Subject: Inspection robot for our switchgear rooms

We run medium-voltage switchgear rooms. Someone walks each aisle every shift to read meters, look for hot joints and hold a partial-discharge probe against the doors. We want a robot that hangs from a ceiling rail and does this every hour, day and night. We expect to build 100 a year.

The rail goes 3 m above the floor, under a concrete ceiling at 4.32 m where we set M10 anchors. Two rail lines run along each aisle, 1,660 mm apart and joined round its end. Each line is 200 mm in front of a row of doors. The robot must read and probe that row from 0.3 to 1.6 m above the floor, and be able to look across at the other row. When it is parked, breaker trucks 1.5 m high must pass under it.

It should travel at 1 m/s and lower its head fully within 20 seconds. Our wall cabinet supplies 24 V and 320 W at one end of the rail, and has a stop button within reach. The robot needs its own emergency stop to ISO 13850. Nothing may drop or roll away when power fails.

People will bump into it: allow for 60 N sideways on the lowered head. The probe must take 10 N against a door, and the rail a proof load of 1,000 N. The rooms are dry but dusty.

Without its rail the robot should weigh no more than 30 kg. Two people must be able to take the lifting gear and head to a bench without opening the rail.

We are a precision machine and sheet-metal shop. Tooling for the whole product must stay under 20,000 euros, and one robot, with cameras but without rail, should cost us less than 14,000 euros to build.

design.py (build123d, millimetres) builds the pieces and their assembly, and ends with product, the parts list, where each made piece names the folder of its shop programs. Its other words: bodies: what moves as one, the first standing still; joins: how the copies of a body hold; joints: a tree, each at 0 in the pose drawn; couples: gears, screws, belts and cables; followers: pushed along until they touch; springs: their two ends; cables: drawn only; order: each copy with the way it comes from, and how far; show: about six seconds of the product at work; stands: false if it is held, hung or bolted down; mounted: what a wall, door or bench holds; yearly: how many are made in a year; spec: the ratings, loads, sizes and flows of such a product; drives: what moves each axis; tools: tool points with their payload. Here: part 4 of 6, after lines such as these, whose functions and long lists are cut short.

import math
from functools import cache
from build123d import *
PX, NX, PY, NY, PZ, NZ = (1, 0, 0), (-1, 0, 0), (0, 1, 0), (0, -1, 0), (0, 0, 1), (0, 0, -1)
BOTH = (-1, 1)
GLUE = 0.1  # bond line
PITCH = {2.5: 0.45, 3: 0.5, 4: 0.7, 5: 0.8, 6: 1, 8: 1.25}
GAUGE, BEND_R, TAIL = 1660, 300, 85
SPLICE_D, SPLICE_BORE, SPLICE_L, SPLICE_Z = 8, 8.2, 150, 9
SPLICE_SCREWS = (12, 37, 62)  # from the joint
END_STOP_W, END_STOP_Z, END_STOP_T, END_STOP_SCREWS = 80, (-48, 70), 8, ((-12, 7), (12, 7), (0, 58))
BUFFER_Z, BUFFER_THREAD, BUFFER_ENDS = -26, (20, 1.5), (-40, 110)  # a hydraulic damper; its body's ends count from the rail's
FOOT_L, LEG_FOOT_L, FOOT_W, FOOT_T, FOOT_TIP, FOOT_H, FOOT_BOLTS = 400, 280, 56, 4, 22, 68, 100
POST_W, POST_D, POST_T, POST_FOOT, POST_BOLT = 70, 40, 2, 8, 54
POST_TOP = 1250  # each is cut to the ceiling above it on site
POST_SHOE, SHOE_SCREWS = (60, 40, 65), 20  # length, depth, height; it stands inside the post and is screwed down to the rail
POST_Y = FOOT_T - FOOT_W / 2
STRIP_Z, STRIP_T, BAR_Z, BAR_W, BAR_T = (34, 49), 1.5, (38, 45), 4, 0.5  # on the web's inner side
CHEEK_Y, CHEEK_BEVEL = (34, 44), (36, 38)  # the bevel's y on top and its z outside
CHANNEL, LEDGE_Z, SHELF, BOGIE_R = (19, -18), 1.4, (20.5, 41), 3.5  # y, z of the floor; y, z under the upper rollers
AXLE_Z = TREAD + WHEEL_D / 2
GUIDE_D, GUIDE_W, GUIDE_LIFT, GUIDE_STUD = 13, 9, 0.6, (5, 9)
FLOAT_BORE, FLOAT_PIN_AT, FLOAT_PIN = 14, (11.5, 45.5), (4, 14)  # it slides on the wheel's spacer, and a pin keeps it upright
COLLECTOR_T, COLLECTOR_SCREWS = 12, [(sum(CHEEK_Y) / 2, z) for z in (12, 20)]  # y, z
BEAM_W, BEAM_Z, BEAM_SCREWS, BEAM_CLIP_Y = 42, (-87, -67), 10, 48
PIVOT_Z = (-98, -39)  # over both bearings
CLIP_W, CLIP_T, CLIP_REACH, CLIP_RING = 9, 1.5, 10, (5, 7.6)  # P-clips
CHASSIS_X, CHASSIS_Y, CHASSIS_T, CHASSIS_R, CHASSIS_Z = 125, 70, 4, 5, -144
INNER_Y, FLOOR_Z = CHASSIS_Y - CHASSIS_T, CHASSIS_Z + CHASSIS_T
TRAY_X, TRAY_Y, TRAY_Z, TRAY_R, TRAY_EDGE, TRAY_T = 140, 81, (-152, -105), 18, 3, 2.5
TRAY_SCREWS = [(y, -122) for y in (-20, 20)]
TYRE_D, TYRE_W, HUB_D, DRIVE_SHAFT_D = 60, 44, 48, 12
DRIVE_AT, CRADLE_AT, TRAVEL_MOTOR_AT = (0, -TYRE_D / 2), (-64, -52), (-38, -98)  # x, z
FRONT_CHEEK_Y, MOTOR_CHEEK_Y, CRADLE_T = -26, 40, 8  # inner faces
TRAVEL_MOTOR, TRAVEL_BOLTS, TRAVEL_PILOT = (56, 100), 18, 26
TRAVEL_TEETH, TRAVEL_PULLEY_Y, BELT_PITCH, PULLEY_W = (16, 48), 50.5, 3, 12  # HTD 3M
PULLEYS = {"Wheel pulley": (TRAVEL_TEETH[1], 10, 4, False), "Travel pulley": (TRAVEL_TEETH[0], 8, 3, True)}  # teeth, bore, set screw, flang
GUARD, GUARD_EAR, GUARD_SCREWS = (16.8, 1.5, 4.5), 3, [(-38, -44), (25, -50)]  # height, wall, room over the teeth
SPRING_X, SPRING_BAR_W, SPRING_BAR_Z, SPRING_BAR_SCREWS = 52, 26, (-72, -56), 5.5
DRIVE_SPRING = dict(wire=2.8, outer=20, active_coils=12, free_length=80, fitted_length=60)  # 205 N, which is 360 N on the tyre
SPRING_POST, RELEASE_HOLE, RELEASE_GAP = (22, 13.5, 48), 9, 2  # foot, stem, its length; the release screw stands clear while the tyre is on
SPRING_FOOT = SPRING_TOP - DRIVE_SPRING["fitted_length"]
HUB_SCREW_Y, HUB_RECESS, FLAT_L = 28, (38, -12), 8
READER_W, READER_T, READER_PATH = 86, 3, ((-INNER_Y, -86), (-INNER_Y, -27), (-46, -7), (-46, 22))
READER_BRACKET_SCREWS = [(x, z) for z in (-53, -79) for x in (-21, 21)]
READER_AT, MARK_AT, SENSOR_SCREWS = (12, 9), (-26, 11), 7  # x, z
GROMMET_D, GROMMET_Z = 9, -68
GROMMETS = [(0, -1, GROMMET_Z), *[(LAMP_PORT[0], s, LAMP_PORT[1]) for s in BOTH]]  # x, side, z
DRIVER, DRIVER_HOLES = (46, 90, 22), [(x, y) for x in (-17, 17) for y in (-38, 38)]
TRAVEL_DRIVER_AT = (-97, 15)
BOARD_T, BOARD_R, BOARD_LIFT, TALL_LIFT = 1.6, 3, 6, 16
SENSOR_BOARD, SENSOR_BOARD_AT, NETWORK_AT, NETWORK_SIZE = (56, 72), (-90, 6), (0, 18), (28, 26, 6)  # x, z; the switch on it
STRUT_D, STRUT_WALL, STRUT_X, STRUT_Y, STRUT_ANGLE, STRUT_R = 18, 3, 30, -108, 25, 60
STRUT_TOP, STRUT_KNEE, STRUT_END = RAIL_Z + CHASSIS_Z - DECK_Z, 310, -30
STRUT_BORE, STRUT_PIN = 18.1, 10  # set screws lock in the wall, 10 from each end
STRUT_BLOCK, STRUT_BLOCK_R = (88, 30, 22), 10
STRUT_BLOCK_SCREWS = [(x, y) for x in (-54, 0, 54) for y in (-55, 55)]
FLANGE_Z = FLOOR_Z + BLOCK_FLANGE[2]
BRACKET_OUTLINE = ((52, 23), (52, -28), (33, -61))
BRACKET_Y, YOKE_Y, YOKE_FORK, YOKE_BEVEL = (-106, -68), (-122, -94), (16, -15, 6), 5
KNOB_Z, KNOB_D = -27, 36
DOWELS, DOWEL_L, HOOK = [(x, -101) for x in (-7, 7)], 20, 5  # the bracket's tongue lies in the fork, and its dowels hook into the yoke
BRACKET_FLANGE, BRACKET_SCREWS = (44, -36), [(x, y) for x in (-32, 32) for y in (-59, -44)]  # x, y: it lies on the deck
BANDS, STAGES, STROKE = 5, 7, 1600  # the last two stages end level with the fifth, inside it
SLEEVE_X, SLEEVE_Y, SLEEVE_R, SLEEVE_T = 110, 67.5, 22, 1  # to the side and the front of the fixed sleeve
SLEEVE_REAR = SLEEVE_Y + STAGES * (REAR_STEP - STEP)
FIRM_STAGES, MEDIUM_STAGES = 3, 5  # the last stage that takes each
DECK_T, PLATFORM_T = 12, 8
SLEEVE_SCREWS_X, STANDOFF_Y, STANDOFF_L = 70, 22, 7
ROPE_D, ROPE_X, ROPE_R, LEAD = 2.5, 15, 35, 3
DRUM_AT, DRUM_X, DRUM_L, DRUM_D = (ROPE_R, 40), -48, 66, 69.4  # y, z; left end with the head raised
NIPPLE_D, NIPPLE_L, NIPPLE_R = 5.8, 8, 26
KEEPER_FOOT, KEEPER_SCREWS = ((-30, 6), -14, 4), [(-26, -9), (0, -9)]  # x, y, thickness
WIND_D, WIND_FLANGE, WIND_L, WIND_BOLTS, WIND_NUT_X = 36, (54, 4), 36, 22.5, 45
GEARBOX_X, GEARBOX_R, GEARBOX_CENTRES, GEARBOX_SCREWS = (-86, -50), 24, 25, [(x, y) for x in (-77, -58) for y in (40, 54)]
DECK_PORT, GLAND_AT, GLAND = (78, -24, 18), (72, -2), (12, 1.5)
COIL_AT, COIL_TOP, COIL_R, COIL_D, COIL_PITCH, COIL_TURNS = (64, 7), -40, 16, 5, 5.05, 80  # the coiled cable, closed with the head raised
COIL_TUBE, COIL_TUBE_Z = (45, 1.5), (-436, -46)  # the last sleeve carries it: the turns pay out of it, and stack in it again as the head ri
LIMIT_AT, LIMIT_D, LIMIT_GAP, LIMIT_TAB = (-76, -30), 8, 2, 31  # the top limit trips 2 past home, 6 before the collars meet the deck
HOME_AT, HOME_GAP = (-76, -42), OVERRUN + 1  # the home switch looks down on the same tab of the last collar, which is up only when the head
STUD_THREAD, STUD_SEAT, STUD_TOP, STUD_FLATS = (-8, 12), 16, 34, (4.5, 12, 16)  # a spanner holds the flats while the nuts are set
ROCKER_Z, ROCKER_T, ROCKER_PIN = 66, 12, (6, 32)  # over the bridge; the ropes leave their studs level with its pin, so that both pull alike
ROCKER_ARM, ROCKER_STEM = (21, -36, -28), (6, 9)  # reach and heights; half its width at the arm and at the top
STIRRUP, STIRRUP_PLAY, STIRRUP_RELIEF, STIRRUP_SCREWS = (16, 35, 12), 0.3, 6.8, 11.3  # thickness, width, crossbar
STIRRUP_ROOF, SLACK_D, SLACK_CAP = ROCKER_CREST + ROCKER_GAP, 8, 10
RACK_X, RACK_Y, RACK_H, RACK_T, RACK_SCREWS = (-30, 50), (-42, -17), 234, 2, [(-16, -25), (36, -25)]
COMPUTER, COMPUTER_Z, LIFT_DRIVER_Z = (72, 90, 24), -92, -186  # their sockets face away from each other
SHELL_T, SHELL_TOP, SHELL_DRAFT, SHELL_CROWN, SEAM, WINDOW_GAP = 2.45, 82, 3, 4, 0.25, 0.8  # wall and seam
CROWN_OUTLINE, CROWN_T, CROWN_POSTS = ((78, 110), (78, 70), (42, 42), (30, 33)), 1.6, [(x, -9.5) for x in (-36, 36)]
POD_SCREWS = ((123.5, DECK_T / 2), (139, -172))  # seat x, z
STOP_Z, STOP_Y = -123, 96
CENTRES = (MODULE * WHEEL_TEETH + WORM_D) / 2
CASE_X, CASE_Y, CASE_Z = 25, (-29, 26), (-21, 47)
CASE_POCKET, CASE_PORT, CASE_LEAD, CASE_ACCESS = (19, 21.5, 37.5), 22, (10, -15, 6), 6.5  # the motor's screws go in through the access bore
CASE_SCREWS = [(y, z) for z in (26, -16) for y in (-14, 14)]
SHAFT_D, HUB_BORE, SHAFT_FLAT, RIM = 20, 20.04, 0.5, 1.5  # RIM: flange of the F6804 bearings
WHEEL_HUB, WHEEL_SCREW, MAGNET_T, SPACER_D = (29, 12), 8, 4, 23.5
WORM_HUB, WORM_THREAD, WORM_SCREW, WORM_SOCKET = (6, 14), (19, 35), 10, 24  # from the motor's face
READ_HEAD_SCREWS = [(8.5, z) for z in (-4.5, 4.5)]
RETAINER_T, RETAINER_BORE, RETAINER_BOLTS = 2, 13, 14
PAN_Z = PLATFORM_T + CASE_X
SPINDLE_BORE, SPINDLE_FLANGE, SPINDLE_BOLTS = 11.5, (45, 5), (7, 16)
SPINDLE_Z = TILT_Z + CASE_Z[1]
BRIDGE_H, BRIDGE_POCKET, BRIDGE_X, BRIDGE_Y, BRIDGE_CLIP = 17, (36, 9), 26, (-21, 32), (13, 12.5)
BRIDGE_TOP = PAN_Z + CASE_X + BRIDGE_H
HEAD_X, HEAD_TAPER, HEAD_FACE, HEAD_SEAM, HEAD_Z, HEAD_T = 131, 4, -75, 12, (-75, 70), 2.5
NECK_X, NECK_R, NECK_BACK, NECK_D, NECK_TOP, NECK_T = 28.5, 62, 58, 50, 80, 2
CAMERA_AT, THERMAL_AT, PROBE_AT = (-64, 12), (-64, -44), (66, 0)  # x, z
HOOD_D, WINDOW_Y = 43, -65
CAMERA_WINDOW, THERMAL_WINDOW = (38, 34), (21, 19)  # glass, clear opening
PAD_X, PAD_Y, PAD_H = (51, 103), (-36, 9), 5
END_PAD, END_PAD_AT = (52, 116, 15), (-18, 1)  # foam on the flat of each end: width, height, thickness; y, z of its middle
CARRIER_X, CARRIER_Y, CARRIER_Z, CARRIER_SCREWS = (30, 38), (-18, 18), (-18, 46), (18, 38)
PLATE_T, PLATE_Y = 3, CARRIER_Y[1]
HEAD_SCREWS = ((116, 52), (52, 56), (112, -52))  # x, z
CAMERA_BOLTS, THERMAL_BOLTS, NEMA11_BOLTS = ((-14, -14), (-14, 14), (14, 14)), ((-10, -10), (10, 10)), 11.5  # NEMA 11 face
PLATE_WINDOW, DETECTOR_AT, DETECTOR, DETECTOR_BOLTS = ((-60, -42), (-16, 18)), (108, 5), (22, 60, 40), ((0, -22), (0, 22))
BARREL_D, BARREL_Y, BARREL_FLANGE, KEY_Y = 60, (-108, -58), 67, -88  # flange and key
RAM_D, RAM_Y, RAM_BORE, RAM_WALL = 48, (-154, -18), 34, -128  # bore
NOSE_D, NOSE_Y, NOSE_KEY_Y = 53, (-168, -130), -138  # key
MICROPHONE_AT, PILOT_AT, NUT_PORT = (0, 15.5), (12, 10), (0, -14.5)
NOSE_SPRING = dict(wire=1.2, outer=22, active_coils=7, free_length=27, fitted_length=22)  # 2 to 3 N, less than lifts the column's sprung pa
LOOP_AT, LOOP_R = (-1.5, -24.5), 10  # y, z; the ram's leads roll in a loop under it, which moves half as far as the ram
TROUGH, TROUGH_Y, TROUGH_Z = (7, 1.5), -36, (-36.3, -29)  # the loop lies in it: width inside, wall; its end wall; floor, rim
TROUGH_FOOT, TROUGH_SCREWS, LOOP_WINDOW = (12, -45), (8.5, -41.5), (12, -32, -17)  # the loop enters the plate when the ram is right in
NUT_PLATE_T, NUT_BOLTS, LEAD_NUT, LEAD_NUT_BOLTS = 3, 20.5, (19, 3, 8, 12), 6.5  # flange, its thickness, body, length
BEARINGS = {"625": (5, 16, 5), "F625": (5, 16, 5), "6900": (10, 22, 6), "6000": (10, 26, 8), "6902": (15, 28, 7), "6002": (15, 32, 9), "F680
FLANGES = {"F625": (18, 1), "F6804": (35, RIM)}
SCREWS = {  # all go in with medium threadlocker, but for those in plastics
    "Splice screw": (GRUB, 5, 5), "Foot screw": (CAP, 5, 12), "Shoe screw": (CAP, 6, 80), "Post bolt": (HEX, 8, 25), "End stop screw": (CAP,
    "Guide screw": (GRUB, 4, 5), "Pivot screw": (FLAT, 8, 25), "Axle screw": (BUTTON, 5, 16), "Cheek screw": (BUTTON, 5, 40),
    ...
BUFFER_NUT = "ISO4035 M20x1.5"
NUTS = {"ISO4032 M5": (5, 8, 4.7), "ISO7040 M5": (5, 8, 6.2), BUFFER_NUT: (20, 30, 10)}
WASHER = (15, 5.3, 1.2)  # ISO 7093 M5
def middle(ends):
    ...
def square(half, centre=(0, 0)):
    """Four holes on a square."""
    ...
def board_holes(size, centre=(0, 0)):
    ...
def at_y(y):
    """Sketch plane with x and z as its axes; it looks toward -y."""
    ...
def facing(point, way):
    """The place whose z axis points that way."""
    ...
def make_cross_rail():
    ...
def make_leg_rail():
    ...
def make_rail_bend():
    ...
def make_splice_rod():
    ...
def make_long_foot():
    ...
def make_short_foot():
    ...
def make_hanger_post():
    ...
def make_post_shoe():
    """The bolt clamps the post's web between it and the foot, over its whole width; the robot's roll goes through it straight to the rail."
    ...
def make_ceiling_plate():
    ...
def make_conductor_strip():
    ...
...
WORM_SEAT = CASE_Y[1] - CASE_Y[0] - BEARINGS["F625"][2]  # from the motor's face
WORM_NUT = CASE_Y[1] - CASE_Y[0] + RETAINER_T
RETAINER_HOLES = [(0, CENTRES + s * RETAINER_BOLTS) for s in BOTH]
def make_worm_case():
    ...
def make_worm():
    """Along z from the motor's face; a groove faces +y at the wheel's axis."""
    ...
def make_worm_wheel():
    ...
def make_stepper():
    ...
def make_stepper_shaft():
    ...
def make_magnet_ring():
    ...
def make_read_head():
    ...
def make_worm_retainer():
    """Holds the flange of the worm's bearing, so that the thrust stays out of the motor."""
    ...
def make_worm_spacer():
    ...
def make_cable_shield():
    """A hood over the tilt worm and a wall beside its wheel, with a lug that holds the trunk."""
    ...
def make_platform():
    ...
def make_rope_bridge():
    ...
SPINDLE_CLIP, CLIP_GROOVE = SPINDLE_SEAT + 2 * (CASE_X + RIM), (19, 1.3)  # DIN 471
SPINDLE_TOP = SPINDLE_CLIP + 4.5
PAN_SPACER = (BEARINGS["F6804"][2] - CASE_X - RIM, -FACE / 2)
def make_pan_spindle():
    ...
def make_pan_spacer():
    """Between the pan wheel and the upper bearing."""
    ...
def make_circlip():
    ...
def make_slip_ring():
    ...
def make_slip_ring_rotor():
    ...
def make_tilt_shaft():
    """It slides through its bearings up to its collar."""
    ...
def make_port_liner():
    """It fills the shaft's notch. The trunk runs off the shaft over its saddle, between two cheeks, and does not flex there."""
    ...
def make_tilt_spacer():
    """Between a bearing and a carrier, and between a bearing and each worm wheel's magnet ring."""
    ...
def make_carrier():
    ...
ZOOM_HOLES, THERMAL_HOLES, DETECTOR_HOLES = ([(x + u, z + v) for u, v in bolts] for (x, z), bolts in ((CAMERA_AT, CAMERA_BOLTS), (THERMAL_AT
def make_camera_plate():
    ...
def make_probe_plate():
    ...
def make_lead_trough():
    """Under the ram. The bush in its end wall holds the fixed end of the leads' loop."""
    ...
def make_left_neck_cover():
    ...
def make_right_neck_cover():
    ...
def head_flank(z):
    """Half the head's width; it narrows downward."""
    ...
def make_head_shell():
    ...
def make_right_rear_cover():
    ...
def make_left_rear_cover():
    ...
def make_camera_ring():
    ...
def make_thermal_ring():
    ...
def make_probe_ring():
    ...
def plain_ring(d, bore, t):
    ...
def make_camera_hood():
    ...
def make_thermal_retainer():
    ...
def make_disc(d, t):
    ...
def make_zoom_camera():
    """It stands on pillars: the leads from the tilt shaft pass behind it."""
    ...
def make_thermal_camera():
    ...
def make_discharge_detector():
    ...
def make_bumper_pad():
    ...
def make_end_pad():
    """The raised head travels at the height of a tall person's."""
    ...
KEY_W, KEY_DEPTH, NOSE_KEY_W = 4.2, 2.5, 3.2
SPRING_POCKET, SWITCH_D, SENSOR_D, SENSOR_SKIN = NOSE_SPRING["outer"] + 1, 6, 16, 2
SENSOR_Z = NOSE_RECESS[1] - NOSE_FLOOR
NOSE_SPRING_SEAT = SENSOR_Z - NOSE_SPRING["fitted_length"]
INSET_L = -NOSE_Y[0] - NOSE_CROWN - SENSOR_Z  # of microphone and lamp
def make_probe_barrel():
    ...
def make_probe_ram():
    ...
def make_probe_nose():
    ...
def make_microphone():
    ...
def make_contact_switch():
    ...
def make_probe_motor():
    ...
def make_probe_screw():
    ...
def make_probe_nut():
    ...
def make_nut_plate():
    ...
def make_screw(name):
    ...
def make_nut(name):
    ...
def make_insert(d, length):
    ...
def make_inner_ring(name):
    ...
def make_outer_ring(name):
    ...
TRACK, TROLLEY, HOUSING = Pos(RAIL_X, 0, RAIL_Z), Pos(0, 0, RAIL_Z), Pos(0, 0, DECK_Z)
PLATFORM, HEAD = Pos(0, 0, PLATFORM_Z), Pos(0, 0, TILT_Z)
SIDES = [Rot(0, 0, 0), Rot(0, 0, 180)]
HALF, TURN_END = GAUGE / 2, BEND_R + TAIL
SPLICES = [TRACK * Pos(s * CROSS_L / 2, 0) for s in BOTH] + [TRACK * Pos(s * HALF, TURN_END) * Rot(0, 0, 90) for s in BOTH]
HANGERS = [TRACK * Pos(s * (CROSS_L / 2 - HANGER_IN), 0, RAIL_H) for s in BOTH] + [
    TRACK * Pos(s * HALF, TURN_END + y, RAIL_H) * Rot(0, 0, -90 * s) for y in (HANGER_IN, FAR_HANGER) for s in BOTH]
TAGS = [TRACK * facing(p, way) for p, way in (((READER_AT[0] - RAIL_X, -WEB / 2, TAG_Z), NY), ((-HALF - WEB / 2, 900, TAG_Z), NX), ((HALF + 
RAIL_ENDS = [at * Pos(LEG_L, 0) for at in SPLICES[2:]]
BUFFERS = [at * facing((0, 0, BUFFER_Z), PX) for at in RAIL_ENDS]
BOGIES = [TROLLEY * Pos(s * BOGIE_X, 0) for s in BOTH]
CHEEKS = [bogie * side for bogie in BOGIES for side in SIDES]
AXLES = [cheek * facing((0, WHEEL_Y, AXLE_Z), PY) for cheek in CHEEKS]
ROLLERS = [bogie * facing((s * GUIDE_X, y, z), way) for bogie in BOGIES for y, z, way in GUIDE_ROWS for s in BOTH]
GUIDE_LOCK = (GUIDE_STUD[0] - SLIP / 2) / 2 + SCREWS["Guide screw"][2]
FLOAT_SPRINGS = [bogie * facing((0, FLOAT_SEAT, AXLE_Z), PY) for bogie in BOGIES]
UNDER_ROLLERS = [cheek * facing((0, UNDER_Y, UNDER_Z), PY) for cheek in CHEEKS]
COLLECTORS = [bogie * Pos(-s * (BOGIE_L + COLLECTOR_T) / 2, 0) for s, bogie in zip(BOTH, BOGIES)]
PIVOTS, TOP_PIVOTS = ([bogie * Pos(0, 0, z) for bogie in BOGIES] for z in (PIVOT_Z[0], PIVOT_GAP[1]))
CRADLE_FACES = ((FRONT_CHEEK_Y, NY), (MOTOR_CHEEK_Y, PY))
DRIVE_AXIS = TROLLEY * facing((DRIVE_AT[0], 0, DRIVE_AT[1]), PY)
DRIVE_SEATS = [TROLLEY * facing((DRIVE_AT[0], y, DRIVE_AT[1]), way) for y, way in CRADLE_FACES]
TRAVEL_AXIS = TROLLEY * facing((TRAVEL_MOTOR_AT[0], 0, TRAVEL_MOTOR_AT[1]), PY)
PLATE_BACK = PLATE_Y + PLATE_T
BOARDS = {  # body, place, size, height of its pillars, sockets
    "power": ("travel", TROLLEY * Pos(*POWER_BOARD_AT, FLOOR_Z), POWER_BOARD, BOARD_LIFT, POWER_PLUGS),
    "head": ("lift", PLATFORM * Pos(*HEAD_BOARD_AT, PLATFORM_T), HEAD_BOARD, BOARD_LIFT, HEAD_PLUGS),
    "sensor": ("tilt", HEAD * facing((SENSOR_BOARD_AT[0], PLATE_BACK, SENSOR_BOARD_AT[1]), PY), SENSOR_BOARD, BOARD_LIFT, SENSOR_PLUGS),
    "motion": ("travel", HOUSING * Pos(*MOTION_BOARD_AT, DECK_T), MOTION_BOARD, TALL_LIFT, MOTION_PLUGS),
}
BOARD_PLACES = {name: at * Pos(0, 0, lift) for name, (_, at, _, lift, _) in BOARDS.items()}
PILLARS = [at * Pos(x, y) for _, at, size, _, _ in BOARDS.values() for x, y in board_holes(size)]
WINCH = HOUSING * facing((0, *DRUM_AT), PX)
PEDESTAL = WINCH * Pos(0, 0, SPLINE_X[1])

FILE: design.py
PULLEY_PLACES = {"Wheel pulley": DRIVE_AXIS * Pos(0, 0, TRAVEL_PULLEY_Y), "Travel pulley": TRAVEL_AXIS * Pos(0, 0, TRAVEL_PULLEY_Y)}
ROPE_GUIDES = [HOUSING * Pos(s * ROPE_X, 0, DECK_T) for s in BOTH]
STOP = HOUSING * facing((0, STOP_Y, STOP_Z), PY)
CASES = [PLATFORM * Plane((0, 0, PAN_Z), x_dir=NZ, z_dir=PY).location, HEAD]  # pan, tilt
WHEEL_AXES = [case * Plane((0, 0, 0), x_dir=PZ, z_dir=PX).location for case in CASES]
WORM_AXES = [case * Plane((0, CASE_Y[1], CENTRES), x_dir=NX, z_dir=NY).location for case in CASES]
MAIN_SEATS = [case * facing((s * (CASE_X + RIM - BEARINGS["F6804"][2]), 0, 0), (s, 0, 0)) for case in CASES for s in BOTH]
BRIDGE = PLATFORM * Pos(0, 0, BRIDGE_TOP)
ROCKER, SLIP_RING = BRIDGE * Pos(0, 0, ROCKER_Z), Pos(0, 0, SPINDLE_Z + SPINDLE_TOP)
ROPE_STUDS = [ROCKER * Pos(s * ROPE_X, 0, -STUD_TOP) for s in BOTH]
CLIPS = [*[bogie * Plane((-s * BEAM_W / 2, BEAM_CLIP_Y, middle(BEAM_Z)), x_dir=(0, 0, s), z_dir=(-s, 0, 0)).location for s, bogie in zip(BOTH, BOGIES)],
         BRIDGE * Plane((BRIDGE_X, BRIDGE_CLIP[0], BRIDGE_CLIP[1] - BRIDGE_H), x_dir=NZ, z_dir=PX).location]
CAMERA, THERMAL, PROBE = (HEAD * facing((x, 0, z), NY) for x, z in (CAMERA_AT, THERMAL_AT, PROBE_AT))
NUT_PLATE, TROUGH_PLACE = PROBE * Pos(0, 0, -RAM_Y[1] - NUT_PLATE_T), HEAD * Pos(PROBE_AT[0], 0)


def fit(name, frames, points, way):
    """Copies of a screw at those points of each frame, with their heads that way."""
    frames = frames if isinstance(frames, list) else [frames]
    return [frame * facing(p, way) * make_screw(name) for frame in frames for p in points]


def pulley_screw(name, pulley):
    """Bears on the shaft's flat, below the teeth."""
    return fit(name, PULLEY_PLACES[pulley], [(0, 0.4 * PULLEYS[pulley][1] + SCREWS[name][2], PULLEY_W / 2)], PY)


RINGS = [(k, in_collar) for k in range(1, STAGES + 1) for in_collar in (True, False)]
COLLAR_PADS, MOUTH_PADS = ([HOUSING * plane.location for ring in RINGS[n::2] for plane in pad_planes(*ring)[:2]] for n in (0, 1))
SPRUNG_PADS = [HOUSING * plane.location for ring in RINGS for plane in pad_planes(*ring)[2:]]


def both_sides(frame):
    return [frame * side for side in SIDES]


def each(places, piece):
    return [place * piece for place in places]


if __name__ == "__main__":
    bend, strut = make_rail_bend(), make_strut()
    driver = make_servo_driver()
    assembly = Compound(children=[
        TRACK * make_cross_rail(),  # Cross rail-1
        *each([TRACK * Pos(BEND_R - HALF, BEND_R) * Rot(0, 0, -90), TRACK * Pos(HALF - BEND_R, BEND_R)], bend),  # Rail bend
        *each(SPLICES[2:], make_leg_rail()),  # Leg rail
        *each([at * facing((0, 0, SPLICE_Z), PX) for at in SPLICES], make_splice_rod()),  # Splice rod
        *fit("Splice screw", SPLICES, [(s * d, 0, 0) for s in BOTH for d in SPLICE_SCREWS], NZ),  # Splice screw
        *each(HANGERS[:2], make_long_foot()),  # Long foot
        *each(HANGERS[2:], make_short_foot()),  # Short foot
        *each([at * Pos(0, POST_Y) for at in HANGERS], make_hanger_post()),  # Hanger post
        *each([at * Pos(0, POST_Y + POST_D / 2, POST_TOP) for at in HANGERS], make_ceiling_plate()),  # Ceiling plate
        *fit("Foot screw", HANGERS, [(s * FOOT_BOLTS, 0, FOOT_T) for s in BOTH], PZ),  # Foot screw
        *fit("Post bolt", HANGERS, [(0, -FOOT_W / 2, POST_BOLT)], NY),  # Post bolt
        *each(HANGERS, make_post_shoe()),  # Post shoe
        *fit("Shoe screw", HANGERS, [(s * SHOE_SCREWS, 0, FOOT_T + POST_SHOE[2]) for s in BOTH], PZ),  # Shoe screw
        TRACK * make_conductor_strip(),  # Conductor strip-1
        *each([TRACK * Pos(0, 0, z) for z in BAR_Z], make_conductor_bar()),  # Conductor bar
        *each(RAIL_ENDS, make_end_stop()),  # End stop
        *fit("End stop screw", RAIL_ENDS, [(END_STOP_T, y, z) for y, z in END_STOP_SCREWS], PX),  # End stop screw
        RAIL_ENDS[0] * facing((0, -FEED_Y, middle(STRIP_Z)), NX) * make_feed_terminal(),  # Feed terminal-1
        *fit("Feed screw", RAIL_ENDS[0], [(END_STOP_T, -FEED_Y, middle(STRIP_Z))], PX),  # Feed screw
        *each(BUFFERS, make_buffer()),  # Buffer
        *each(BUFFERS, make_buffer_rod()),  # Buffer rod
        *each([at * Pos(0, 0, z) for at in BUFFERS for z in (-NUTS[BUFFER_NUT][2], END_STOP_T)], make_nut(BUFFER_NUT)),  # Buffer nut
        *each(TAGS, make_tag()),  # Tag
        *each(BOGIES, make_bogie_frame()),  # Bogie frame
        *each(UNDER_ROLLERS, make_outer_ring("625")),  # Under roller outer
        *each(UNDER_ROLLERS, make_inner_ring("625")),  # Under roller inner
        *each([at * facing((0, 0, UNDER_Z), PY) for at in BOGIES], make_roller_hub()),  # Roller hub
        *each([at * Pos(0, 0, BEARINGS["625"][2]) for at in UNDER_ROLLERS], make_roller_spacer()),  # Roller spacer
        *fit("Cheek screw", CHEEKS, [(0, CHEEK_Y[1], UNDER_Z)], PY),  # Cheek screw
        *each(AXLES, make_load_wheel()),  # Load wheel
        *each(AXLES, make_outer_ring("6000")),  # Wheel bearing outer
        *each(AXLES, make_inner_ring("6000")),  # Wheel bearing inner
        *each(AXLES, make_wheel_axle()),  # Wheel axle
        *each([at * Pos(0, 0, BEARINGS["6000"][2]) for at in AXLES], make_wheel_spacer()),  # Wheel spacer
        *each([at * facing((0, CHEEK_Y[1], AXLE_Z), PY) for at in CHEEKS], plain_ring(*WASHER)),  # Axle washer
        *fit("Axle screw", CHEEKS, [(0, CHEEK_Y[1] + WASHER[2], AXLE_Z)], PY),  # Axle screw
        *each(ROLLERS, make_guide_roller()),  # Guide roller outer
        *each(ROLLERS, make_guide_stud()),  # Guide roller inner
        *[c for at, s in zip(ROLLERS, BOTH * 8) for c in fit("Guide screw", at, [(s * GUIDE_LOCK, 0, -GUIDE_STUD[1] / 2)], (s, 0, 0))],  # Guide screw
        *each(BOGIES, make_roller_carrier()),  # Roller carrier
        *each(FLOAT_SPRINGS, make_disc_springs()),  # Guide spring
        *each([at * facing((FLOAT_PIN_AT[0], CHEEK_Y[1], FLOAT_PIN_AT[1]), NY) for at in BOGIES], make_dowel(*FLOAT_PIN)),  # Carrier pin
        *each(BOGIES, make_pivot_pin()),  # Pivot pin
        *fit("Pivot screw", BOGIES, [(0, 0, CHANNEL[1])], PZ),  # Pivot screw
        *each(PIVOTS, make_outer_ring("6002")),  # Pivot bearing outer
        *each(PIVOTS, make_inner_ring("6002")),  # Pivot bearing inner
        *each(TOP_PIVOTS, make_outer_ring("6902")),  # Top bearing outer
        *each(TOP_PIVOTS, make_inner_ring("6902")),  # Top bearing inner
        *each([at * Pos(0, 0, PIVOT_GAP[0]) for at in BOGIES], make_pivot_spacer()),  # Pivot spacer
        *each([at * Pos(0, 0, PIVOT_Z[1]) for at in BOGIES], make_pivot_sleeve()),  # Pivot sleeve
        *each(COLLECTORS, make_collector()),  # Collector
        *[c for s, at in zip(BOTH, COLLECTORS) for c in fit("Collector screw", at, [(-s * COLLECTOR_T / 2, y, z) for y, z in COLLECTOR_SCREWS], (-s, 0, 0))],  # Collector screw
        *each(BOGIES, make_pivot_beam()),  # Pivot beam
        *each(CLIPS, make_p_clip()),  # P-clip
        *fit("Clip screw", CLIPS, [(0, 0, CLIP_T)], PZ),  # Clip screw
        TROLLEY * make_chassis(),  # Chassis-1
        *fit("Beam screw", both_sides(TROLLEY), [(x, CHASSIS_Y, z) for x, z in BEAM_HOLES], PY),  # Beam screw
        TROLLEY * make_front_cheek(),  # Front cheek-1
        TROLLEY * make_motor_cheek(),  # Motor cheek-1
        *each([TROLLEY * facing((CRADLE_AT[0], y, CRADLE_AT[1]), way) for y, way in CRADLE_FACES], make_cradle_bush()),  # Cradle bush
        TROLLEY * facing((CRADLE_AT[0], 0, CRADLE_AT[1]), PY) * make_cradle_shaft(),  # Cradle shaft-1
        *[c for s in BOTH for c in fit("Cradle screw", TROLLEY, [(CRADLE_AT[0], s * CHASSIS_Y, CRADLE_AT[1])], (0, s, 0))],  # Cradle screw
        TROLLEY * make_spring_bar(),  # Spring bar-1
        *[c for y, way in CRADLE_FACES for c in fit("Bar screw", TROLLEY, [(x, y + way[1] * CRADLE_T, z) for x, z in BAR_HOLES], way)],  # Bar screw
        TROLLEY * Pos(SPRING_X, 0, FLANGE_Z) * make_spring_post(),  # Spring post-1
        *fit("Spring post screw", TROLLEY, [(SPRING_X, 0, CHASSIS_Z)], NZ),  # Spring post screw
        TROLLEY * Pos(SPRING_X, 0, SPRING_FOOT) * make_spring(DRIVE_SPRING),  # Drive spring-1
        TROLLEY * Pos(SPRING_X, 0, SPRING_BAR_Z[1] + RELEASE_GAP + WASHER[2]) * make_release_screw(),  # Release screw-1
        *each(DRIVE_SEATS, make_outer_ring("6900")),  # Drive bearing outer
        *each(DRIVE_SEATS, make_inner_ring("6900")),  # Drive bearing inner
        DRIVE_AXIS * make_drive_shaft(),  # Drive shaft-1
        DRIVE_AXIS * make_drive_hub(),  # Drive hub-1
        DRIVE_AXIS * make_drive_tyre(),  # Drive tyre-1
        *fit("Hub screw", DRIVE_AXIS, [(0, DRIVE_SHAFT_D / 2 + 5, HUB_SCREW_Y)], PY),  # Hub screw
        PULLEY_PLACES["Wheel pulley"] * make_pulley("Wheel pulley"),  # Wheel pulley-1
        PULLEY_PLACES["Travel pulley"] * make_pulley("Travel pulley"),  # Travel pulley-1
        *pulley_screw("Pinion screw", "Travel pulley"),  # Pinion screw
        *pulley_screw("Pulley screw", "Wheel pulley"),  # Pulley screw
        TROLLEY * at_y(TRAVEL_PULLEY_Y + 10.5).location * make_belt(),  # Travel belt-1
        TROLLEY * at_y(MOTOR_CHEEK_Y + CRADLE_T + GUARD[0]).location * make_belt_guard(),  # Belt guard-1
        *fit("Guard screw", TROLLEY, [(x, MOTOR_CHEEK_Y + CRADLE_T + GUARD_EAR, z) for x, z in GUARD_SCREWS], PY),  # Guard screw
        TRAVEL_AXIS * Pos(0, 0, MOTOR_CHEEK_Y) * make_travel_motor(),  # Travel motor-1
        TRAVEL_AXIS * Pos(0, 0, MOTOR_CHEEK_Y) * make_travel_motor_shaft(),  # Travel motor shaft-1
        *fit("Travel motor screw", TRAVEL_AXIS, [(x, y, MOTOR_CHEEK_Y + CRADLE_T) for x, y in square(TRAVEL_BOLTS)], PZ),  # Travel motor screw
        TROLLEY * make_reader_bracket(),  # Reader bracket-1
        *fit("Reader bracket screw", TROLLEY, [(x, -CHASSIS_Y, z) for x, z in READER_BRACKET_SCREWS], NY),  # Reader bracket screw
        TROLLEY * facing((READER_AT[0], READER_PATH[3][0], READER_AT[1]), NY) * make_tag_reader(),  # Tag reader-1
        TROLLEY * facing((MARK_AT[0], READER_PATH[3][0], MARK_AT[1]), NY) * make_mark_sensor(),  # Mark sensor-1
        *fit("Sensor screw", TROLLEY, [(x, READER_PATH[3][0] + READER_T, z) for x, z in SENSOR_HOLES], PY),  # Sensor screw

        *each([TROLLEY * facing((x, s * CHASSIS_Y, z), (0, s, 0)) for x, s, z in GROMMETS], make_grommet(GROMMET_D, 15)),  # Grommet
        TROLLEY * Pos(*TRAVEL_DRIVER_AT, FLOOR_Z) * driver,  # Servo driver-1
        HOUSING * facing((middle(RACK_X), RACK_Y[0] + RACK_T, LIFT_DRIVER_Z), PY) * Rot(0, 0, 180) * driver,  # Servo driver-2
        *fit("Travel driver screw", TROLLEY, [(x, y, CHASSIS_Z) for x, y in TRAVEL_DRIVER_HOLES], NZ),  # Travel driver screw
        *each(PILLARS[:-4], make_pillar(3, BOARD_LIFT, 4)),  # Board pillar
        *each(PILLARS[-4:] + [HEAD * facing((x, PLATE_Y - TALL_LIFT, z), PY) for x, z in ZOOM_HOLES], make_pillar(3, TALL_LIFT, 4)),  # Tall pillar
        *[c for name, (_, _, size, _, _) in BOARDS.items() for c in fit("Board screw", BOARD_PLACES[name], [(x, y, BOARD_T) for x, y in board_holes(size)], PZ)],  # Board screw
        BOARD_PLACES["power"] * make_power_board(),  # Power board-1
        BOARD_PLACES["motion"] * make_motion_board(),  # Motion board-1
        BOARD_PLACES["head"] * make_head_board(),  # Head board-1
        BOARD_PLACES["sensor"] * make_sensor_board(),  # Sensor board-1
        BOARD_PLACES["sensor"] * Pos(*NETWORK_AT, BOARD_T) * make_network_switch(),  # Network switch-1
        *each(both_sides(TROLLEY), make_tray_half()),  # Tray half
        *fit("Tray screw", both_sides(TROLLEY), [(TRAY_X, y, z) for y, z in TRAY_SCREWS], PX),  # Tray screw
        *each(both_sides(TROLLEY), make_tray_trim()),  # Tray trim
        *each(both_sides(TROLLEY), make_status_lamp()),  # Status lamp
        TROLLEY * Pos(0, 0, CHASSIS_Z) * make_strut_block(),  # Strut block-1
        *fit("Strut block screw", TROLLEY, [(x, y, CHASSIS_Z) for x, y in STRUT_BLOCK_SCREWS], NZ),  # Strut block screw
        *each([HOUSING * Pos(s * STRUT_X, 0) for s in BOTH], strut),  # Strut
        *[c for y, z in ((0, STRUT_TOP - STRUT_PIN), (STRUT_Y, STRUT_END + STRUT_PIN)) for s in BOTH for c in fit("Strut screw", HOUSING, [(s * STRUT_BLOCK[0] / 2, y, z)], (s, 0, 0))],  # Strut screw
        HOUSING * make_yoke(),  # Yoke-1
        HOUSING * make_strut_bracket(),  # Strut bracket-1
        *each([HOUSING * Pos(x, y, YOKE_FORK[1] - HOOK + 0.5) for x, y in DOWELS], make_dowel(6, DOWEL_L)),  # Yoke dowel
        *each([HOUSING * at for at in COUPLERS], make_yoke_plug()),  # Yoke plug
        *each([HOUSING * at for at in COUPLERS], make_bracket_socket()),  # Bracket socket
        HOUSING * facing((0, YOKE_Y[0], KNOB_Z), NY) * make_star_knob(),  # Star knob-1
        *fit("Bracket screw", HOUSING, [(x, y, BRACKET_OUTLINE[0][1]) for x, y in BRACKET_SCREWS], PZ),  # Bracket screw
        HOUSING * make_deck(),  # Deck-1
        *each(ROPE_GUIDES, make_rope_guide()),  # Rope guide
        HOUSING * Pos(*GLAND_AT, DECK_T) * make_cable_gland(),  # Cable gland-1
        PEDESTAL * make_pedestal(),  # Pedestal-1
        *fit("Pedestal screw", HOUSING, [(*p, 0) for p in PEDESTAL_HOLES], NZ),  # Pedestal screw
        PEDESTAL * make_outer_ring("6002"),  # Winch bearing outer-1
        PEDESTAL * make_inner_ring("6002"),  # Winch bearing inner-1
        WINCH * make_spline_shaft(),  # Spline shaft-1
        WINCH * Pos(0, 0, DRUM_X) * make_spline_nut(),  # Spline nut-1
        WINCH * Pos(0, 0, DRUM_X) * make_drum(),  # Drum-1
        *each([WINCH * Pos(NIPPLE_R, 0, DRUM_X + z - NIPPLE_L / 2) for z in ANCHOR_Z], make_disc(NIPPLE_D, NIPPLE_L)),  # Rope nipple
        WINCH * Pos(0, 0, DRUM_X + DRUM_L) * make_winding_screw(),  # Winding screw-1
        *fit("Drum screw", WINCH, [(x, y, DRUM_X + DRUM_L + WIND_FLANGE[1]) for x, y in DRUM_HOLES], PZ),  # Drum screw
        WINCH * Pos(0, 0, WIND_NUT_X) * make_winding_nut(),  # Winding nut-1
        *fit("Winding nut screw", HOUSING, [(*p, 0) for p in NUT_HOLES], NZ),  # Winding nut screw
        WINCH * make_lift_motor(),  # Lift motor-1
        WINCH * make_lift_motor_shaft(),  # Lift motor shaft-1
        *fit("Lift motor screw", HOUSING, [(*p, 0) for p in GEARBOX_SCREWS], NZ),  # Lift motor screw
        HOUSING * make_rope_keeper(),  # Rope keeper-1
        *fit("Keeper screw", HOUSING, [(*p, DECK_T + KEEPER_FOOT[2]) for p in KEEPER_SCREWS], PZ),  # Keeper screw
        HOUSING * Pos(*LIMIT_AT) * make_limit_switch(),  # Limit switch-1
        HOUSING * make_rack(),  # Rack-1
        *fit("Rack screw", HOUSING, [(*p, -RACK_T) for p in RACK_SCREWS], NZ),  # Rack screw
        HOUSING * facing((middle(RACK_X), RACK_Y[0] + RACK_T, COMPUTER_Z), PY) * make_computer(),  # Computer-1
        *fit("Unit screw", HOUSING, [(x, RACK_Y[0], z) for x, z in RACK_HOLES], NY),  # Unit screw
        HOUSING * Pos(*HOME_AT) * make_home_switch(),  # Home switch-1
        HOUSING * make_sleeve_0(),  # Fixed sleeve-1
        HOUSING * make_sleeve_1(),  # Sleeve A-1
        HOUSING * make_sleeve_2(),  # Sleeve B-1
        HOUSING * make_sleeve_3(),  # Sleeve C-1
        HOUSING * make_sleeve_4(),  # Sleeve D-1
        HOUSING * make_sleeve_5(),  # Sleeve E-1
        HOUSING * make_sleeve_6(),  # Sleeve F-1
        HOUSING * make_sleeve_7(),  # Sleeve G-1
        HOUSING * make_collar_1(),  # Collar A-1
        HOUSING * make_collar_2(),  # Collar B-1
        HOUSING * make_collar_3(),  # Collar C-1
        HOUSING * make_collar_4(),  # Collar D-1
        HOUSING * make_collar_5(),  # Collar E-1
        HOUSING * make_collar_6(),  # Collar F-1
        HOUSING * make_collar_7(),  # Collar G-1
        HOUSING * make_mouth_ring_0(),  # Fixed mouth ring-1
        HOUSING * make_mouth_ring_1(),  # Mouth ring A-1
        HOUSING * make_mouth_ring_2(),  # Mouth ring B-1
        HOUSING * make_mouth_ring_3(),  # Mouth ring C-1
        HOUSING * make_mouth_ring_4(),  # Mouth ring D-1
        HOUSING * make_mouth_ring_5(),  # Mouth ring E-1
        HOUSING * make_mouth_ring_6(),  # Mouth ring F-1
        HOUSING * Pos(*COIL_AT, COIL_TUBE_Z[0]) * make_coil_tube(),  # Coil tube-1
        HOUSING * Pos(*COIL_AT, COIL_TUBE_Z[0]) * make_coil_cup(),  # Coil cup-1
        HOUSING * Pos(*COIL_AT, COIL_TUBE_Z[1]) * make_coil_funnel(),  # Coil funnel-1
        *each(COLLAR_PADS, make_collar_pad()),  # Collar pad
        *each(MOUTH_PADS, make_mouth_pad()),  # Mouth pad
        *each(SPRUNG_PADS, make_slide_pad()),  # Slide pad
        *each(SPRUNG_PADS[:4 * FIRM_STAGES], make_pad_spring()),  # Pad spring
        *each(SPRUNG_PADS[4 * FIRM_STAGES:4 * MEDIUM_STAGES], make_medium_pad_spring()),  # Medium pad spring
        *each(SPRUNG_PADS[4 * MEDIUM_STAGES:], make_light_pad_spring()),  # Light pad spring
        *[c for y, way in ((SLEEVE_REAR, PY), (-SLEEVE_Y, NY)) for c in fit("Sleeve screw", HOUSING, [(s * SLEEVE_SCREWS_X, y, DECK_T / 2) for s in BOTH], way)],  # Sleeve screw
        *each([at * facing((SLEEVE_X, s * STANDOFF_Y, DECK_T / 2), PX) for at in both_sides(HOUSING) for s in BOTH], make_pillar(4, STANDOFF_L, 8)),  # Shell pillar
        HOUSING * make_mouth_plate(),  # Mouth plate-1
        HOUSING * make_mouth_rim(),  # Mouth rim-1
        *each(both_sides(HOUSING), make_shell_seat()),  # Shell seat
        HOUSING * make_front_shell(),  # Front shell-1
        HOUSING * make_rear_shell(),  # Rear shell-1
        HOUSING * make_crown(),  # Crown-1
        *fit("Crown screw", HOUSING, [(*p, DECK_T + 4) for p in CROWN_POSTS], PZ),  # Crown screw
        *each(both_sides(HOUSING), make_pod()),  # Pod
        *fit("Pod screw", both_sides(HOUSING), [(x, s * STANDOFF_Y, z) for x, z in POD_SCREWS for s in BOTH], PX),  # Pod screw
        *each(both_sides(HOUSING), make_pod_window()),  # Pod window
        *each(both_sides(HOUSING), make_obstacle_sensor()),  # Obstacle sensor
        STOP * make_stop_button(),  # Stop button-1
        STOP * Pos(0, 0, -SHELL_T - 4.8) * make_stop_nut(),  # Stop nut-1
        PLATFORM * make_platform(),  # Platform-1
        *each([HOUSING * plane.location for plane in platform_planes()], make_screw("Platform screw")),  # Platform screw
        *each(CASES, make_worm_case()),  # Worm case
        *fit("Pan case screw", PLATFORM, [(*p, 0) for p in CASE_SCREWS], NZ),  # Pan case screw
        HEAD * facing((CASE_LEAD[0], CASE_Y[1], CASE_LEAD[1]), PY) * make_grommet(CASE_LEAD[2], 9),  # Lead bush-1
        HEAD * make_cable_shield(),  # Cable shield-1
        *each(MAIN_SEATS, make_outer_ring("F6804")),  # Main bearing outer
        *each(MAIN_SEATS, make_inner_ring("F6804")),  # Main bearing inner
        *each(WHEEL_AXES, make_worm_wheel()),  # Worm wheel
        *fit("Wheel screw", WHEEL_AXES, [(-WHEEL_HUB[0] / 2, 0, WHEEL_SCREW)], NX),  # Wheel screw
        *each([at * Pos(0, 0, WHEEL_HUB[1]) for at in WHEEL_AXES], make_magnet_ring()),  # Magnet ring
        *each(CASES, make_read_head()),  # Read head
        *fit("Read head screw", CASES, [(x, CASE_Y[0], z) for x, z in READ_HEAD_SCREWS], NY),  # Read head screw
        *each(WORM_AXES, make_worm()),  # Worm
        *fit("Worm screw", WORM_AXES, [(0, 5, WORM_SCREW)], PY),  # Worm screw
        *each([at * Pos(0, 0, WORM_SEAT) for at in WORM_AXES], make_outer_ring("F625")),  # Worm bearing outer
        *each([at * Pos(0, 0, WORM_SEAT) for at in WORM_AXES], make_inner_ring("F625")),  # Worm bearing inner
        *each([at * Pos(0, 0, WORM_NUT - RETAINER_T) for at in WORM_AXES], make_worm_retainer()),  # Worm retainer
        *fit("Retainer screw", CASES, [(x, CASE_Y[0] - RETAINER_T, z) for x, z in RETAINER_HOLES], NY),  # Retainer screw
        *each([at * Pos(0, 0, WORM_NUT - RETAINER_T) for at in WORM_AXES], make_worm_spacer()),  # Worm spacer
        *each([at * Pos(0, 0, WORM_NUT) for at in WORM_AXES], make_nut("ISO7040 M5")),  # Worm nut
        *each(WORM_AXES, make_stepper()),  # Stepper
        *each(WORM_AXES, make_stepper_shaft()),  # Stepper shaft
        *fit("Stepper screw", CASES, [(x, CASE_POCKET[1], z) for x, z in MOTOR_HOLES], NY),  # Stepper screw
        BRIDGE * Pos(0, 0, -BRIDGE_H) * make_rope_bridge(),  # Rope bridge-1
        *fit("Bridge screw", BRIDGE, [(*p, 0) for p in CASE_SCREWS], PZ),  # Bridge screw
        ROCKER * make_rope_stirrup(),  # Rope stirrup-1
        *fit("Stirrup screw", BRIDGE, [(0, s * STIRRUP_SCREWS, BRIDGE_POCKET[1] - BRIDGE_H) for s in BOTH], NZ),  # Stirrup screw
        ROCKER * make_rope_rocker(),  # Rope rocker-1
        ROCKER * facing((0, -ROCKER_PIN[1] / 2, 0), PY) * make_dowel(*ROCKER_PIN),  # Rocker pin-1
        ROCKER * Pos(0, 0, STIRRUP_ROOF) * make_slack_switch(),  # Slack switch-1
        *each(ROPE_STUDS, make_rope_stud()),  # Rope stud
        *each([ROCKER * facing((s * ROPE_X, 0, z), way) for z, way in zip(ROCKER_ARM[1:], (NZ, PZ)) for s in BOTH], make_nut("ISO4032 M5")),  # Rope nut
        SLIP_RING * make_slip_ring(),  # Slip ring-1
        SLIP_RING * make_slip_ring_rotor(),  # Slip ring rotor-1
        WHEEL_AXES[0] * Pos(0, 0, PAN_SPACER[0]) * make_pan_spacer(),  # Pan spacer-1
        Pos(0, 0, SPINDLE_Z) * make_pan_spindle(),  # Pan spindle-1
        Pos(0, 0, SPINDLE_Z + SPINDLE_CLIP) * make_circlip(),  # Spindle circlip-1
        *fit("Spindle screw", Pos(0, 0, SPINDLE_Z), [(*p, SPINDLE_FLANGE[1]) for p in SPINDLE_HOLES], PZ),  # Spindle screw
        HEAD * make_left_neck_cover(),  # Left neck cover-1
        HEAD * make_right_neck_cover(),  # Right neck cover-1
        *fit("Neck screw", both_sides(HEAD), [(NECK_X, y, z) for y, z in CASE_SCREWS[:2]], PX),  # Neck screw
        WHEEL_AXES[1] * make_tilt_shaft(),  # Tilt shaft-1
        HEAD * make_port_liner(),  # Port liner-1
        *each([*[at * Pos(0, 0, WHEEL_HUB[1] + MAGNET_T) for at in WHEEL_AXES], WHEEL_AXES[1] * Pos(0, 0, CASE_X + RIM)], make_tilt_spacer()),  # Tilt spacer
        *each([HEAD * Pos(s * middle(CARRIER_X), 0) for s in BOTH], make_carrier()),  # Carrier
        *fit("Carrier screw", HEAD, [(s * middle(CARRIER_X), 0, SHAFT_FLAT - SHAFT_D / 2 - 8) for s in BOTH], NZ),  # Carrier screw
        HEAD * make_camera_plate(),  # Camera plate-1
        HEAD * make_probe_plate(),  # Probe plate-1
        *fit("Plate screw", HEAD, [(s * middle(CARRIER_X), PLATE_BACK, z) for s in BOTH for z in CARRIER_SCREWS], PY),  # Plate screw
        CAMERA * Pos(0, 0, TALL_LIFT - PLATE_Y) * make_zoom_camera(),  # Zoom camera-1
        THERMAL * Pos(0, 0, -PLATE_Y) * make_thermal_camera(),  # Thermal camera-1
        *fit("Camera screw", HEAD, [(x, PLATE_BACK, z) for x, z in ZOOM_HOLES + THERMAL_HOLES], PY),  # Camera screw
        HEAD * facing((DETECTOR_AT[0], PLATE_Y, DETECTOR_AT[1]), NY) * make_discharge_detector(),  # Discharge detector-1
        *fit("Detector screw", HEAD, [(x, PLATE_BACK, z) for x, z in DETECTOR_HOLES], PY),  # Detector screw
        HEAD * make_head_shell(),  # Head shell-1
        HEAD * make_left_rear_cover(),  # Left rear cover-1
        HEAD * make_right_rear_cover(),  # Right rear cover-1
        *each([HEAD * facing((s * x, PLATE_Y, z), PY) for s in BOTH for x, z in HEAD_SCREWS], make_insert(3, 6)),  # Head insert
        *fit("Head screw", HEAD, [(s * x, PLATE_BACK + 4, z) for s in BOTH for x, z in HEAD_SCREWS], PY),  # Head screw
        CAMERA * Pos(0, 0, -HEAD_FACE - 1) * make_camera_ring(),  # Camera ring-1
        THERMAL * Pos(0, 0, -HEAD_FACE - 1) * make_thermal_ring(),  # Thermal ring-1
        CAMERA * Pos(0, 0, -WINDOW_Y - 2) * make_disc(CAMERA_WINDOW[0], 2),  # Camera window-1
        THERMAL * Pos(0, 0, -WINDOW_Y - 2) * make_disc(THERMAL_WINDOW[0], 2),  # Thermal window-1
        CAMERA * Pos(0, 0, -WINDOW_Y) * make_camera_hood(),  # Camera hood-1
        THERMAL * Pos(0, 0, -WINDOW_Y) * make_thermal_retainer(),  # Thermal retainer-1
        *each([HEAD * Pos(s * middle(PAD_X), 0) for s in BOTH], make_bumper_pad()),  # Bumper pad
        *each([HEAD * facing((s * (head_flank(END_PAD_AT[1]) + GLUE), *END_PAD_AT), (s, 0, -HEAD_TAPER / (HEAD_Z[1] - HEAD_Z[0]))) for s in BOTH], make_end_pad()),  # End pad
        PROBE * make_probe_barrel(),  # Probe barrel-1
        PROBE * Pos(0, 0, -HEAD_FACE) * make_probe_ring(),  # Probe ring-1
        PROBE * make_probe_ram(),  # Probe ram-1
        *fit("Ram key", PROBE, [(0, RAM_D / 2 - KEY_DEPTH + 8.2, -KEY_Y)], PY),  # Ram key
        PROBE * Pos(0, 0, -PLATE_BACK) * make_probe_motor(),  # Probe motor-1
        PROBE * Pos(0, 0, -PLATE_BACK) * make_probe_screw(),  # Probe screw-1
        *fit("Probe motor screw", PROBE, [(x, y, -PLATE_Y) for x, y in square(NEMA11_BOLTS)], PZ),  # Probe motor screw
        NUT_PLATE * make_nut_plate(),  # Nut plate-1
        NUT_PLATE * facing((*NUT_PORT, 0), NZ) * make_grommet(6, 9, NUT_PLATE_T),  # Plate bush-1
        TROUGH_PLACE * make_lead_trough(),  # Lead trough-1
        TROUGH_PLACE * facing((0, TROUGH_Y - NUT_PLATE_T, LOOP_AT[1] - LOOP_R), NY) * make_grommet(6, 9, NUT_PLATE_T),  # Plate bush-2
        *fit("Trough screw", TROUGH_PLACE, [(s * TROUGH_SCREWS[0], PLATE_Y - PLATE_T, TROUGH_SCREWS[1]) for s in BOTH], NY),  # Trough screw
        NUT_PLATE * make_probe_nut(),  # Probe nut-1
        *fit("Lead nut screw", NUT_PLATE, [(s * LEAD_NUT_BOLTS, 0, -LEAD_NUT[1]) for s in BOTH], NZ),  # Lead nut screw
        *fit("Ram screw", NUT_PLATE, [(s * NUT_BOLTS, 0, 0) for s in BOTH], NZ),  # Ram screw
        PROBE * Pos(0, 0, NOSE_SPRING_SEAT) * make_contact_switch(),  # Contact switch-1
        PROBE * Pos(0, 0, NOSE_SPRING_SEAT) * make_spring(NOSE_SPRING),  # Nose spring-1
        PROBE * make_probe_nose(),  # Probe nose-1
        *fit("Nose key", PROBE, [(0, NOSE_D / 2 - 0.2, -NOSE_KEY_Y)], PY),  # Nose key
        PROBE * Pos(0, 0, SENSOR_Z) * make_disc(SENSOR_D - GLUE, -NOSE_Y[0] - SENSOR_SKIN - SENSOR_Z),  # Discharge sensor-1
        PROBE * Pos(*MICROPHONE_AT, SENSOR_Z) * make_microphone(),  # Microphone-1
        PROBE * Pos(*PILOT_AT, SENSOR_Z) * make_disc(5 - GLUE, INSET_L),  # Pilot lamp-1
    ])


# ================================================================ product
def copies(name, *numbers):
    """copies("Pin", 4) is Pin-1 to Pin-4; copies("Pin", 3, 4) is Pin-3 to Pin-4."""
    first, last = numbers if len(numbers) == 2 else (1, numbers[0])
    return [f"{name}-{k}" for k in range(first, last + 1)]


def one(*names, k=1):
    return [f"{name}-{k}" for name in names]


def made(material, finish, *names, **more):
    return {name: {"folder": name.lower().replace(" ", "_"), "material": material, "finish": finish, **more} for name in names}


def bought(what, finish, material, grams, threads=None, **more):
    return {"bought": what, "finish": finish, "material": material, "grams": grams, **({"threads": threads} if threads else {}), **more}


def thread(d, start, end, male=False, pitch=None):
    return {"male": male, "d": d, "pitch": pitch or PITCH[d], "from": list(start), "to": list(end)}


def tapped(d, points, depth):
    return [thread(d, (x, y, 0), (x, y, depth)) for x, y in points]


def bearing(name, size, grams=(0, 0)):
    what = {"bought": f"BEARING {size}"} if size not in FLANGES else None
    return {f"{name} {ring}": what or bought(f"flanged ball bearing {size}-2RS", "steel", "bearing steel 100Cr6", g) for ring, g in zip(("outer", "inner"), grams)}


def rings(name, k):
    return one(f"{name} outer", f"{name} inner", k=k)


def put(names, way=None, travel=40, **more):
    return {"put": [names] if isinstance(names, str) else names, **({"from": list(way), "travel": travel} if way else {}), **more}


def group(name, steps, way=None, travel=40, **more):
    return [{"group": name, "steps": steps}, put(f"@{name}", way, travel, **more)]


def where(place, point=(0, 0, 0)):
    return [round(v, 3) for v in (place * Pos(*point)).position]


def heading(place, way=PZ):
    return [round(a - b, 6) for a, b in zip((place * Pos(*way)).position, place.position)]


def hinge(name, on, place, way=PZ, **more):
    return {"name": name, "type": "hinge", "on": on, "moves": name, "at": where(place), "axis": heading(place, way), **more}


def slide(name, on, place, way, ends, **more):
    return {**hinge(name, on, place, way, **more), "type": "slide", "range": list(ends)}


AL, EXTRUDED, SHEET, SS303, SS304 = "aluminium 6061-T6", "aluminium 6063-T6", "aluminium 5052-H32", "stainless steel 303", "stainless steel 304"
BLUE, BLACK, WHITE, SILVER, ANODISED = "#2b4c86 paint", "#1b1b1e paint", "#e6e8ef paint", "aluminium", "#19191b anodised"
LETTERS = "ABCDEFG"
TRAVEL_UNIT = "servo gearmotor 24 V 100 W 3000 rpm, planetary gearbox 3:1, encoder and spring brake"

LIFT_UNIT = "servo gearmotor 24 V 100 W 3000 rpm, spur and worm gearbox 100:1 with hollow shaft 15, encoder and spring brake"
STEPPER_UNIT = "stepper motor NEMA 17 x 28, 24 V 0.8 A 0.16 N m"
PROBE_UNIT = "lead screw stepper motor NEMA 11, 24 V 0.6 A, Tr5x2 with nut"
SLIP_UNIT = "capsule slip ring 12.5 mm with flying leads, 24 ways 2 A with Ethernet"
CAMERA_UNIT = "zoom block camera 1080p 10x, 12 V 4 W"
STOP_UNIT = "latching emergency stop button 16 mm, two contacts 24 V 3 A"
GUIDE_UNIT = "eccentric cam follower 13 x 9, stud 5"
BUFFER_UNIT = "hydraulic damper M20x1.5, stroke 50, 20 J, with return spring"
COUPLER_UNIT = "multi-directional blade connector, keyed, 2 mm pitch, 12 ways 24 V 5 A"

PIECES = {
    **made(EXTRUDED, SILVER, "Cross rail", "Rail bend", "Leg rail", "Coil tube"),
    **made("structural steel S355", WHITE, "Long foot", "Short foot", "Hanger post", "Ceiling plate", "End stop"),
    **made(SS303, "stainless steel", "Splice rod", "Wheel axle", "Cradle shaft", "Drive shaft", "Pan spindle", "Tilt shaft", "Worm spacer", "Roller hub", "Roller spacer", "Wheel spacer"),
    **made(AL, ANODISED, "Bogie frame", "Pivot beam", "Pivot sleeve", "Front cheek", "Motor cheek", "Spring bar", "Strut block", "Platform", "Probe barrel", "Carrier", "Roller carrier"),
    **made(AL, SILVER, "Post shoe", "Pivot spacer", "Spring post", "Drive hub", "Deck", "Pedestal", "Drum", "Worm case", "Rope bridge", "Tilt spacer", "Pan spacer", "Shell seat",
           "Rope stirrup", "Rope rocker"),
    **made(AL, SILVER, "Yoke", "Strut bracket", "Camera ring", "Thermal ring", "Probe ring", "Camera hood", "Thermal retainer"),
    **made(SHEET, BLACK, "Chassis"),
    **made(SHEET, ANODISED, "Fixed sleeve", *[f"Sleeve {c}" for c in LETTERS]),
    **made(SHEET, SILVER, "Reader bracket", "Rack", "Camera plate", "Probe plate", "Nut plate"),
    **made(SS304, "stainless steel", "Strut", "Tray trim", "Worm retainer"),
    **made("steel C45", "blackened steel", "Winding screw", "Pivot pin", "Worm"),
    **made("phosphor bronze", "bronze", "Winding nut", "Worm wheel", "Rope guide"),
    **made("acetal (POM)", "#151517 plastic", "Load wheel", "Probe ram", "Collar pad", "Mouth pad", "Slide pad"),
    **made("ABS", "#101012 plastic", "Mouth plate", "Probe nose"),
    **made("ABS", BLUE, "Front shell", "Rear shell"),
    **made("acrylic", "#060608 plastic", "Pod window"),
    **made("PA12", "#101012 plastic", "Fixed mouth ring", *[f"Mouth ring {c}" for c in LETTERS[:-1]], *[f"Collar {c}" for c in LETTERS], "Belt guard", "Cable shield", "Rope keeper",
           "Coil funnel", "Coil cup", "Port liner", "Lead trough"),
    **made("PA12", BLACK, "Head shell", "Left rear cover", "Right rear cover", "Left neck cover", "Right neck cover"),
    **made("PA12", "#29292d paint", "Pod"),
    **made("PA12", BLUE, "Tray half", "Mouth rim"),
    **made("PA12", "#e4e6ea paint", "Crown"),
    **made("spring steel", "steel", "Drive spring", "Nose spring"),
    **made("FR4", "green plastic", "Power board", "Motion board", "Head board", "Sensor board"),
    **{name: {"bought": f"{kind} M{d}x{length}"} for name, (kind, d, length) in SCREWS.items()},
    **bearing("Wheel bearing", "6000"), **bearing("Under roller", "625"), **bearing("Pivot bearing", "6002"), **bearing("Top bearing", "6902"), **bearing("Drive bearing", "6900"),
    **bearing("Winch bearing", "6002"), **bearing("Main bearing", "F6804", (13, 7)), **bearing("Worm bearing", "F625", (4, 1.5)),
    "Buffer nut": {"bought": BUFFER_NUT}, "Worm nut": {"bought": "ISO7040 M5"}, "Rope nut": {"bought": "ISO4032 M5"},
    "Yoke dowel": {"bought": f"ISO2338 6x{DOWEL_L}"}, "Head insert": {"bought": "INSERT M3x6"},
    "Carrier pin": {"bought": "ISO2338 {}x{}".format(*FLOAT_PIN)}, "Rocker pin": {"bought": "ISO2338 {}x{}".format(*ROCKER_PIN)},
    "Guide spring": bought("stack of four disc springs DIN 2093 C 28 x 14.2 x 0.8 in series, free height 7.2", "blackened steel", "spring steel", 11.5),
    "Conductor strip": bought("conductor rail carrier 15 mm, from the roll", "#2f5fc0 plastic", "PVC", 340, flexible=True),
    "Conductor bar": bought("copper conductor tape 4 x 0.5, 24 V 15 A", "copper", "copper", 118),
    "Feed terminal": bought("conductor rail feed terminal, 2 poles 24 V 15 A", "grey plastic", "PA6", 8, tapped(4, [(0, 0)], 10)),
    "Buffer": bought(BUFFER_UNIT, "blackened steel", "steel C45", 260, [thread(BUFFER_THREAD[0], *[(0, 0, z) for z in BUFFER_ENDS], True, BUFFER_THREAD[1])]),
    "Buffer rod": bought(BUFFER_UNIT, "chrome", "steel C45", 30),
    "Guide roller outer": bought(GUIDE_UNIT, "steel", "bearing steel 100Cr6", 6), "Guide roller inner": bought(GUIDE_UNIT, "steel", "bearing steel 100Cr6", 4),
    "Axle washer": bought("large washer ISO 7093 M5", "zinc steel", "steel DC01", 1.5),
    "Release screw": bought("socket head screw M5 x 40 with captive washer 15", "blackened steel", "bolt steel 23MnB4", 9, [thread(5, (0, 0, -4), (0, 0, -SCREWS["Release screw"][2]), True)]),
    "Yoke plug": bought(COUPLER_UNIT, "black plastic", "PA6", 4), "Bracket socket": bought(COUPLER_UNIT, "black plastic", "PA6", 5),
    "Pad spring": bought("finger spring washer 15.1 x 7.9 x 0.25, free height 2.4", "steel", "spring steel", 0.25, flexible=True),
    "Medium pad spring": bought("finger spring washer 15.1 x 7.9 x 0.23, free height 2.4", "blued steel", "spring steel", 0.23, flexible=True),
    "Light pad spring": bought("finger spring washer 15.1 x 7.9 x 0.2, free height 2.4", "blackened steel", "spring steel", 0.2, flexible=True),
    "Tag": bought("UHF RFID tag for metal, 20 mm", "grey plastic", "ABS", 1),
    "Collector": bought("current collector, two sprung copper-graphite brushes 24 V 15 A", "black plastic", "PA6", 18),
    "Cradle bush": bought("flanged plain bush 10 x 12 x 9", "#c9b95a plastic", "acetal (POM)", 1),
    "Drive tyre": bought("polyurethane roller sleeve 60 x 48 x 44", "#d08a2c rubber", "TPU", 54),
    "Wheel pulley": bought("timing pulley HTD 3M 48 teeth, D bore 10", SILVER, AL, 50),
    "Travel pulley": bought("timing pulley HTD 3M 16 teeth, D bore 8", SILVER, AL, 4),
    "Travel belt": bought("timing belt HTD 255-3M-9", "black rubber", "rubber", 6),
    "Travel motor": bought(TRAVEL_UNIT, "dark grey paint", AL, 1070, tapped(4, square(TRAVEL_BOLTS), -10)),
    "Travel motor shaft": bought(TRAVEL_UNIT, "steel", "steel C45", 16),
    "Lift motor": bought(LIFT_UNIT, "dark grey paint", AL, 1200, [thread(5, (x, y, z), (x, y + 11, z)) for x, y, z in GEARBOX_HOLES]),
    "Lift motor shaft": bought(LIFT_UNIT, "steel", "steel C45", 80),
    "Tag reader": bought("UHF RFID reader, range 100 mm, 24 V 1 W", "#2a2a30 plastic", "ABS", 25, tapped(3, [(s * SENSOR_SCREWS, 0) for s in BOTH], 6)),
    "Mark sensor": bought("optical mark sensor, range 100 mm, 24 V", "white plastic", "ABS", 10, tapped(3, [(s * SENSOR_SCREWS, 0) for s in BOTH], 6)),
    "Grommet": bought("cable bush for a 9 mm hole", "white rubber", "rubber", 1),
    "Plate bush": bought("cable bush for a 6 mm hole in 3 mm plate", "black rubber", "rubber", 0.3),
    "P-clip": bought("cable clamp, P-clip 5 mm", "black plastic", "PA6", 0.5),
    "Cable gland": bought("cable gland M12x1.5, 3 to 6.5 mm", "grey plastic", "PA6", 3, [thread(GLAND[0], (0, 0, 0), (0, 0, -8), True, GLAND[1])]),
    "Rope nipple": bought("swaged nipple 5.8 x 8 for 2.5 mm wire rope", "stainless steel", "stainless steel 316", 2),
    "Lead bush": bought("cable bush for a 6 mm hole", "black rubber", "rubber", 0.3),
    "Servo driver": bought("servo driver 24 V 10 A with CAN and brake output", "#3a3d44 paint", AL, 140, tapped(3, DRIVER_HOLES, 6)),
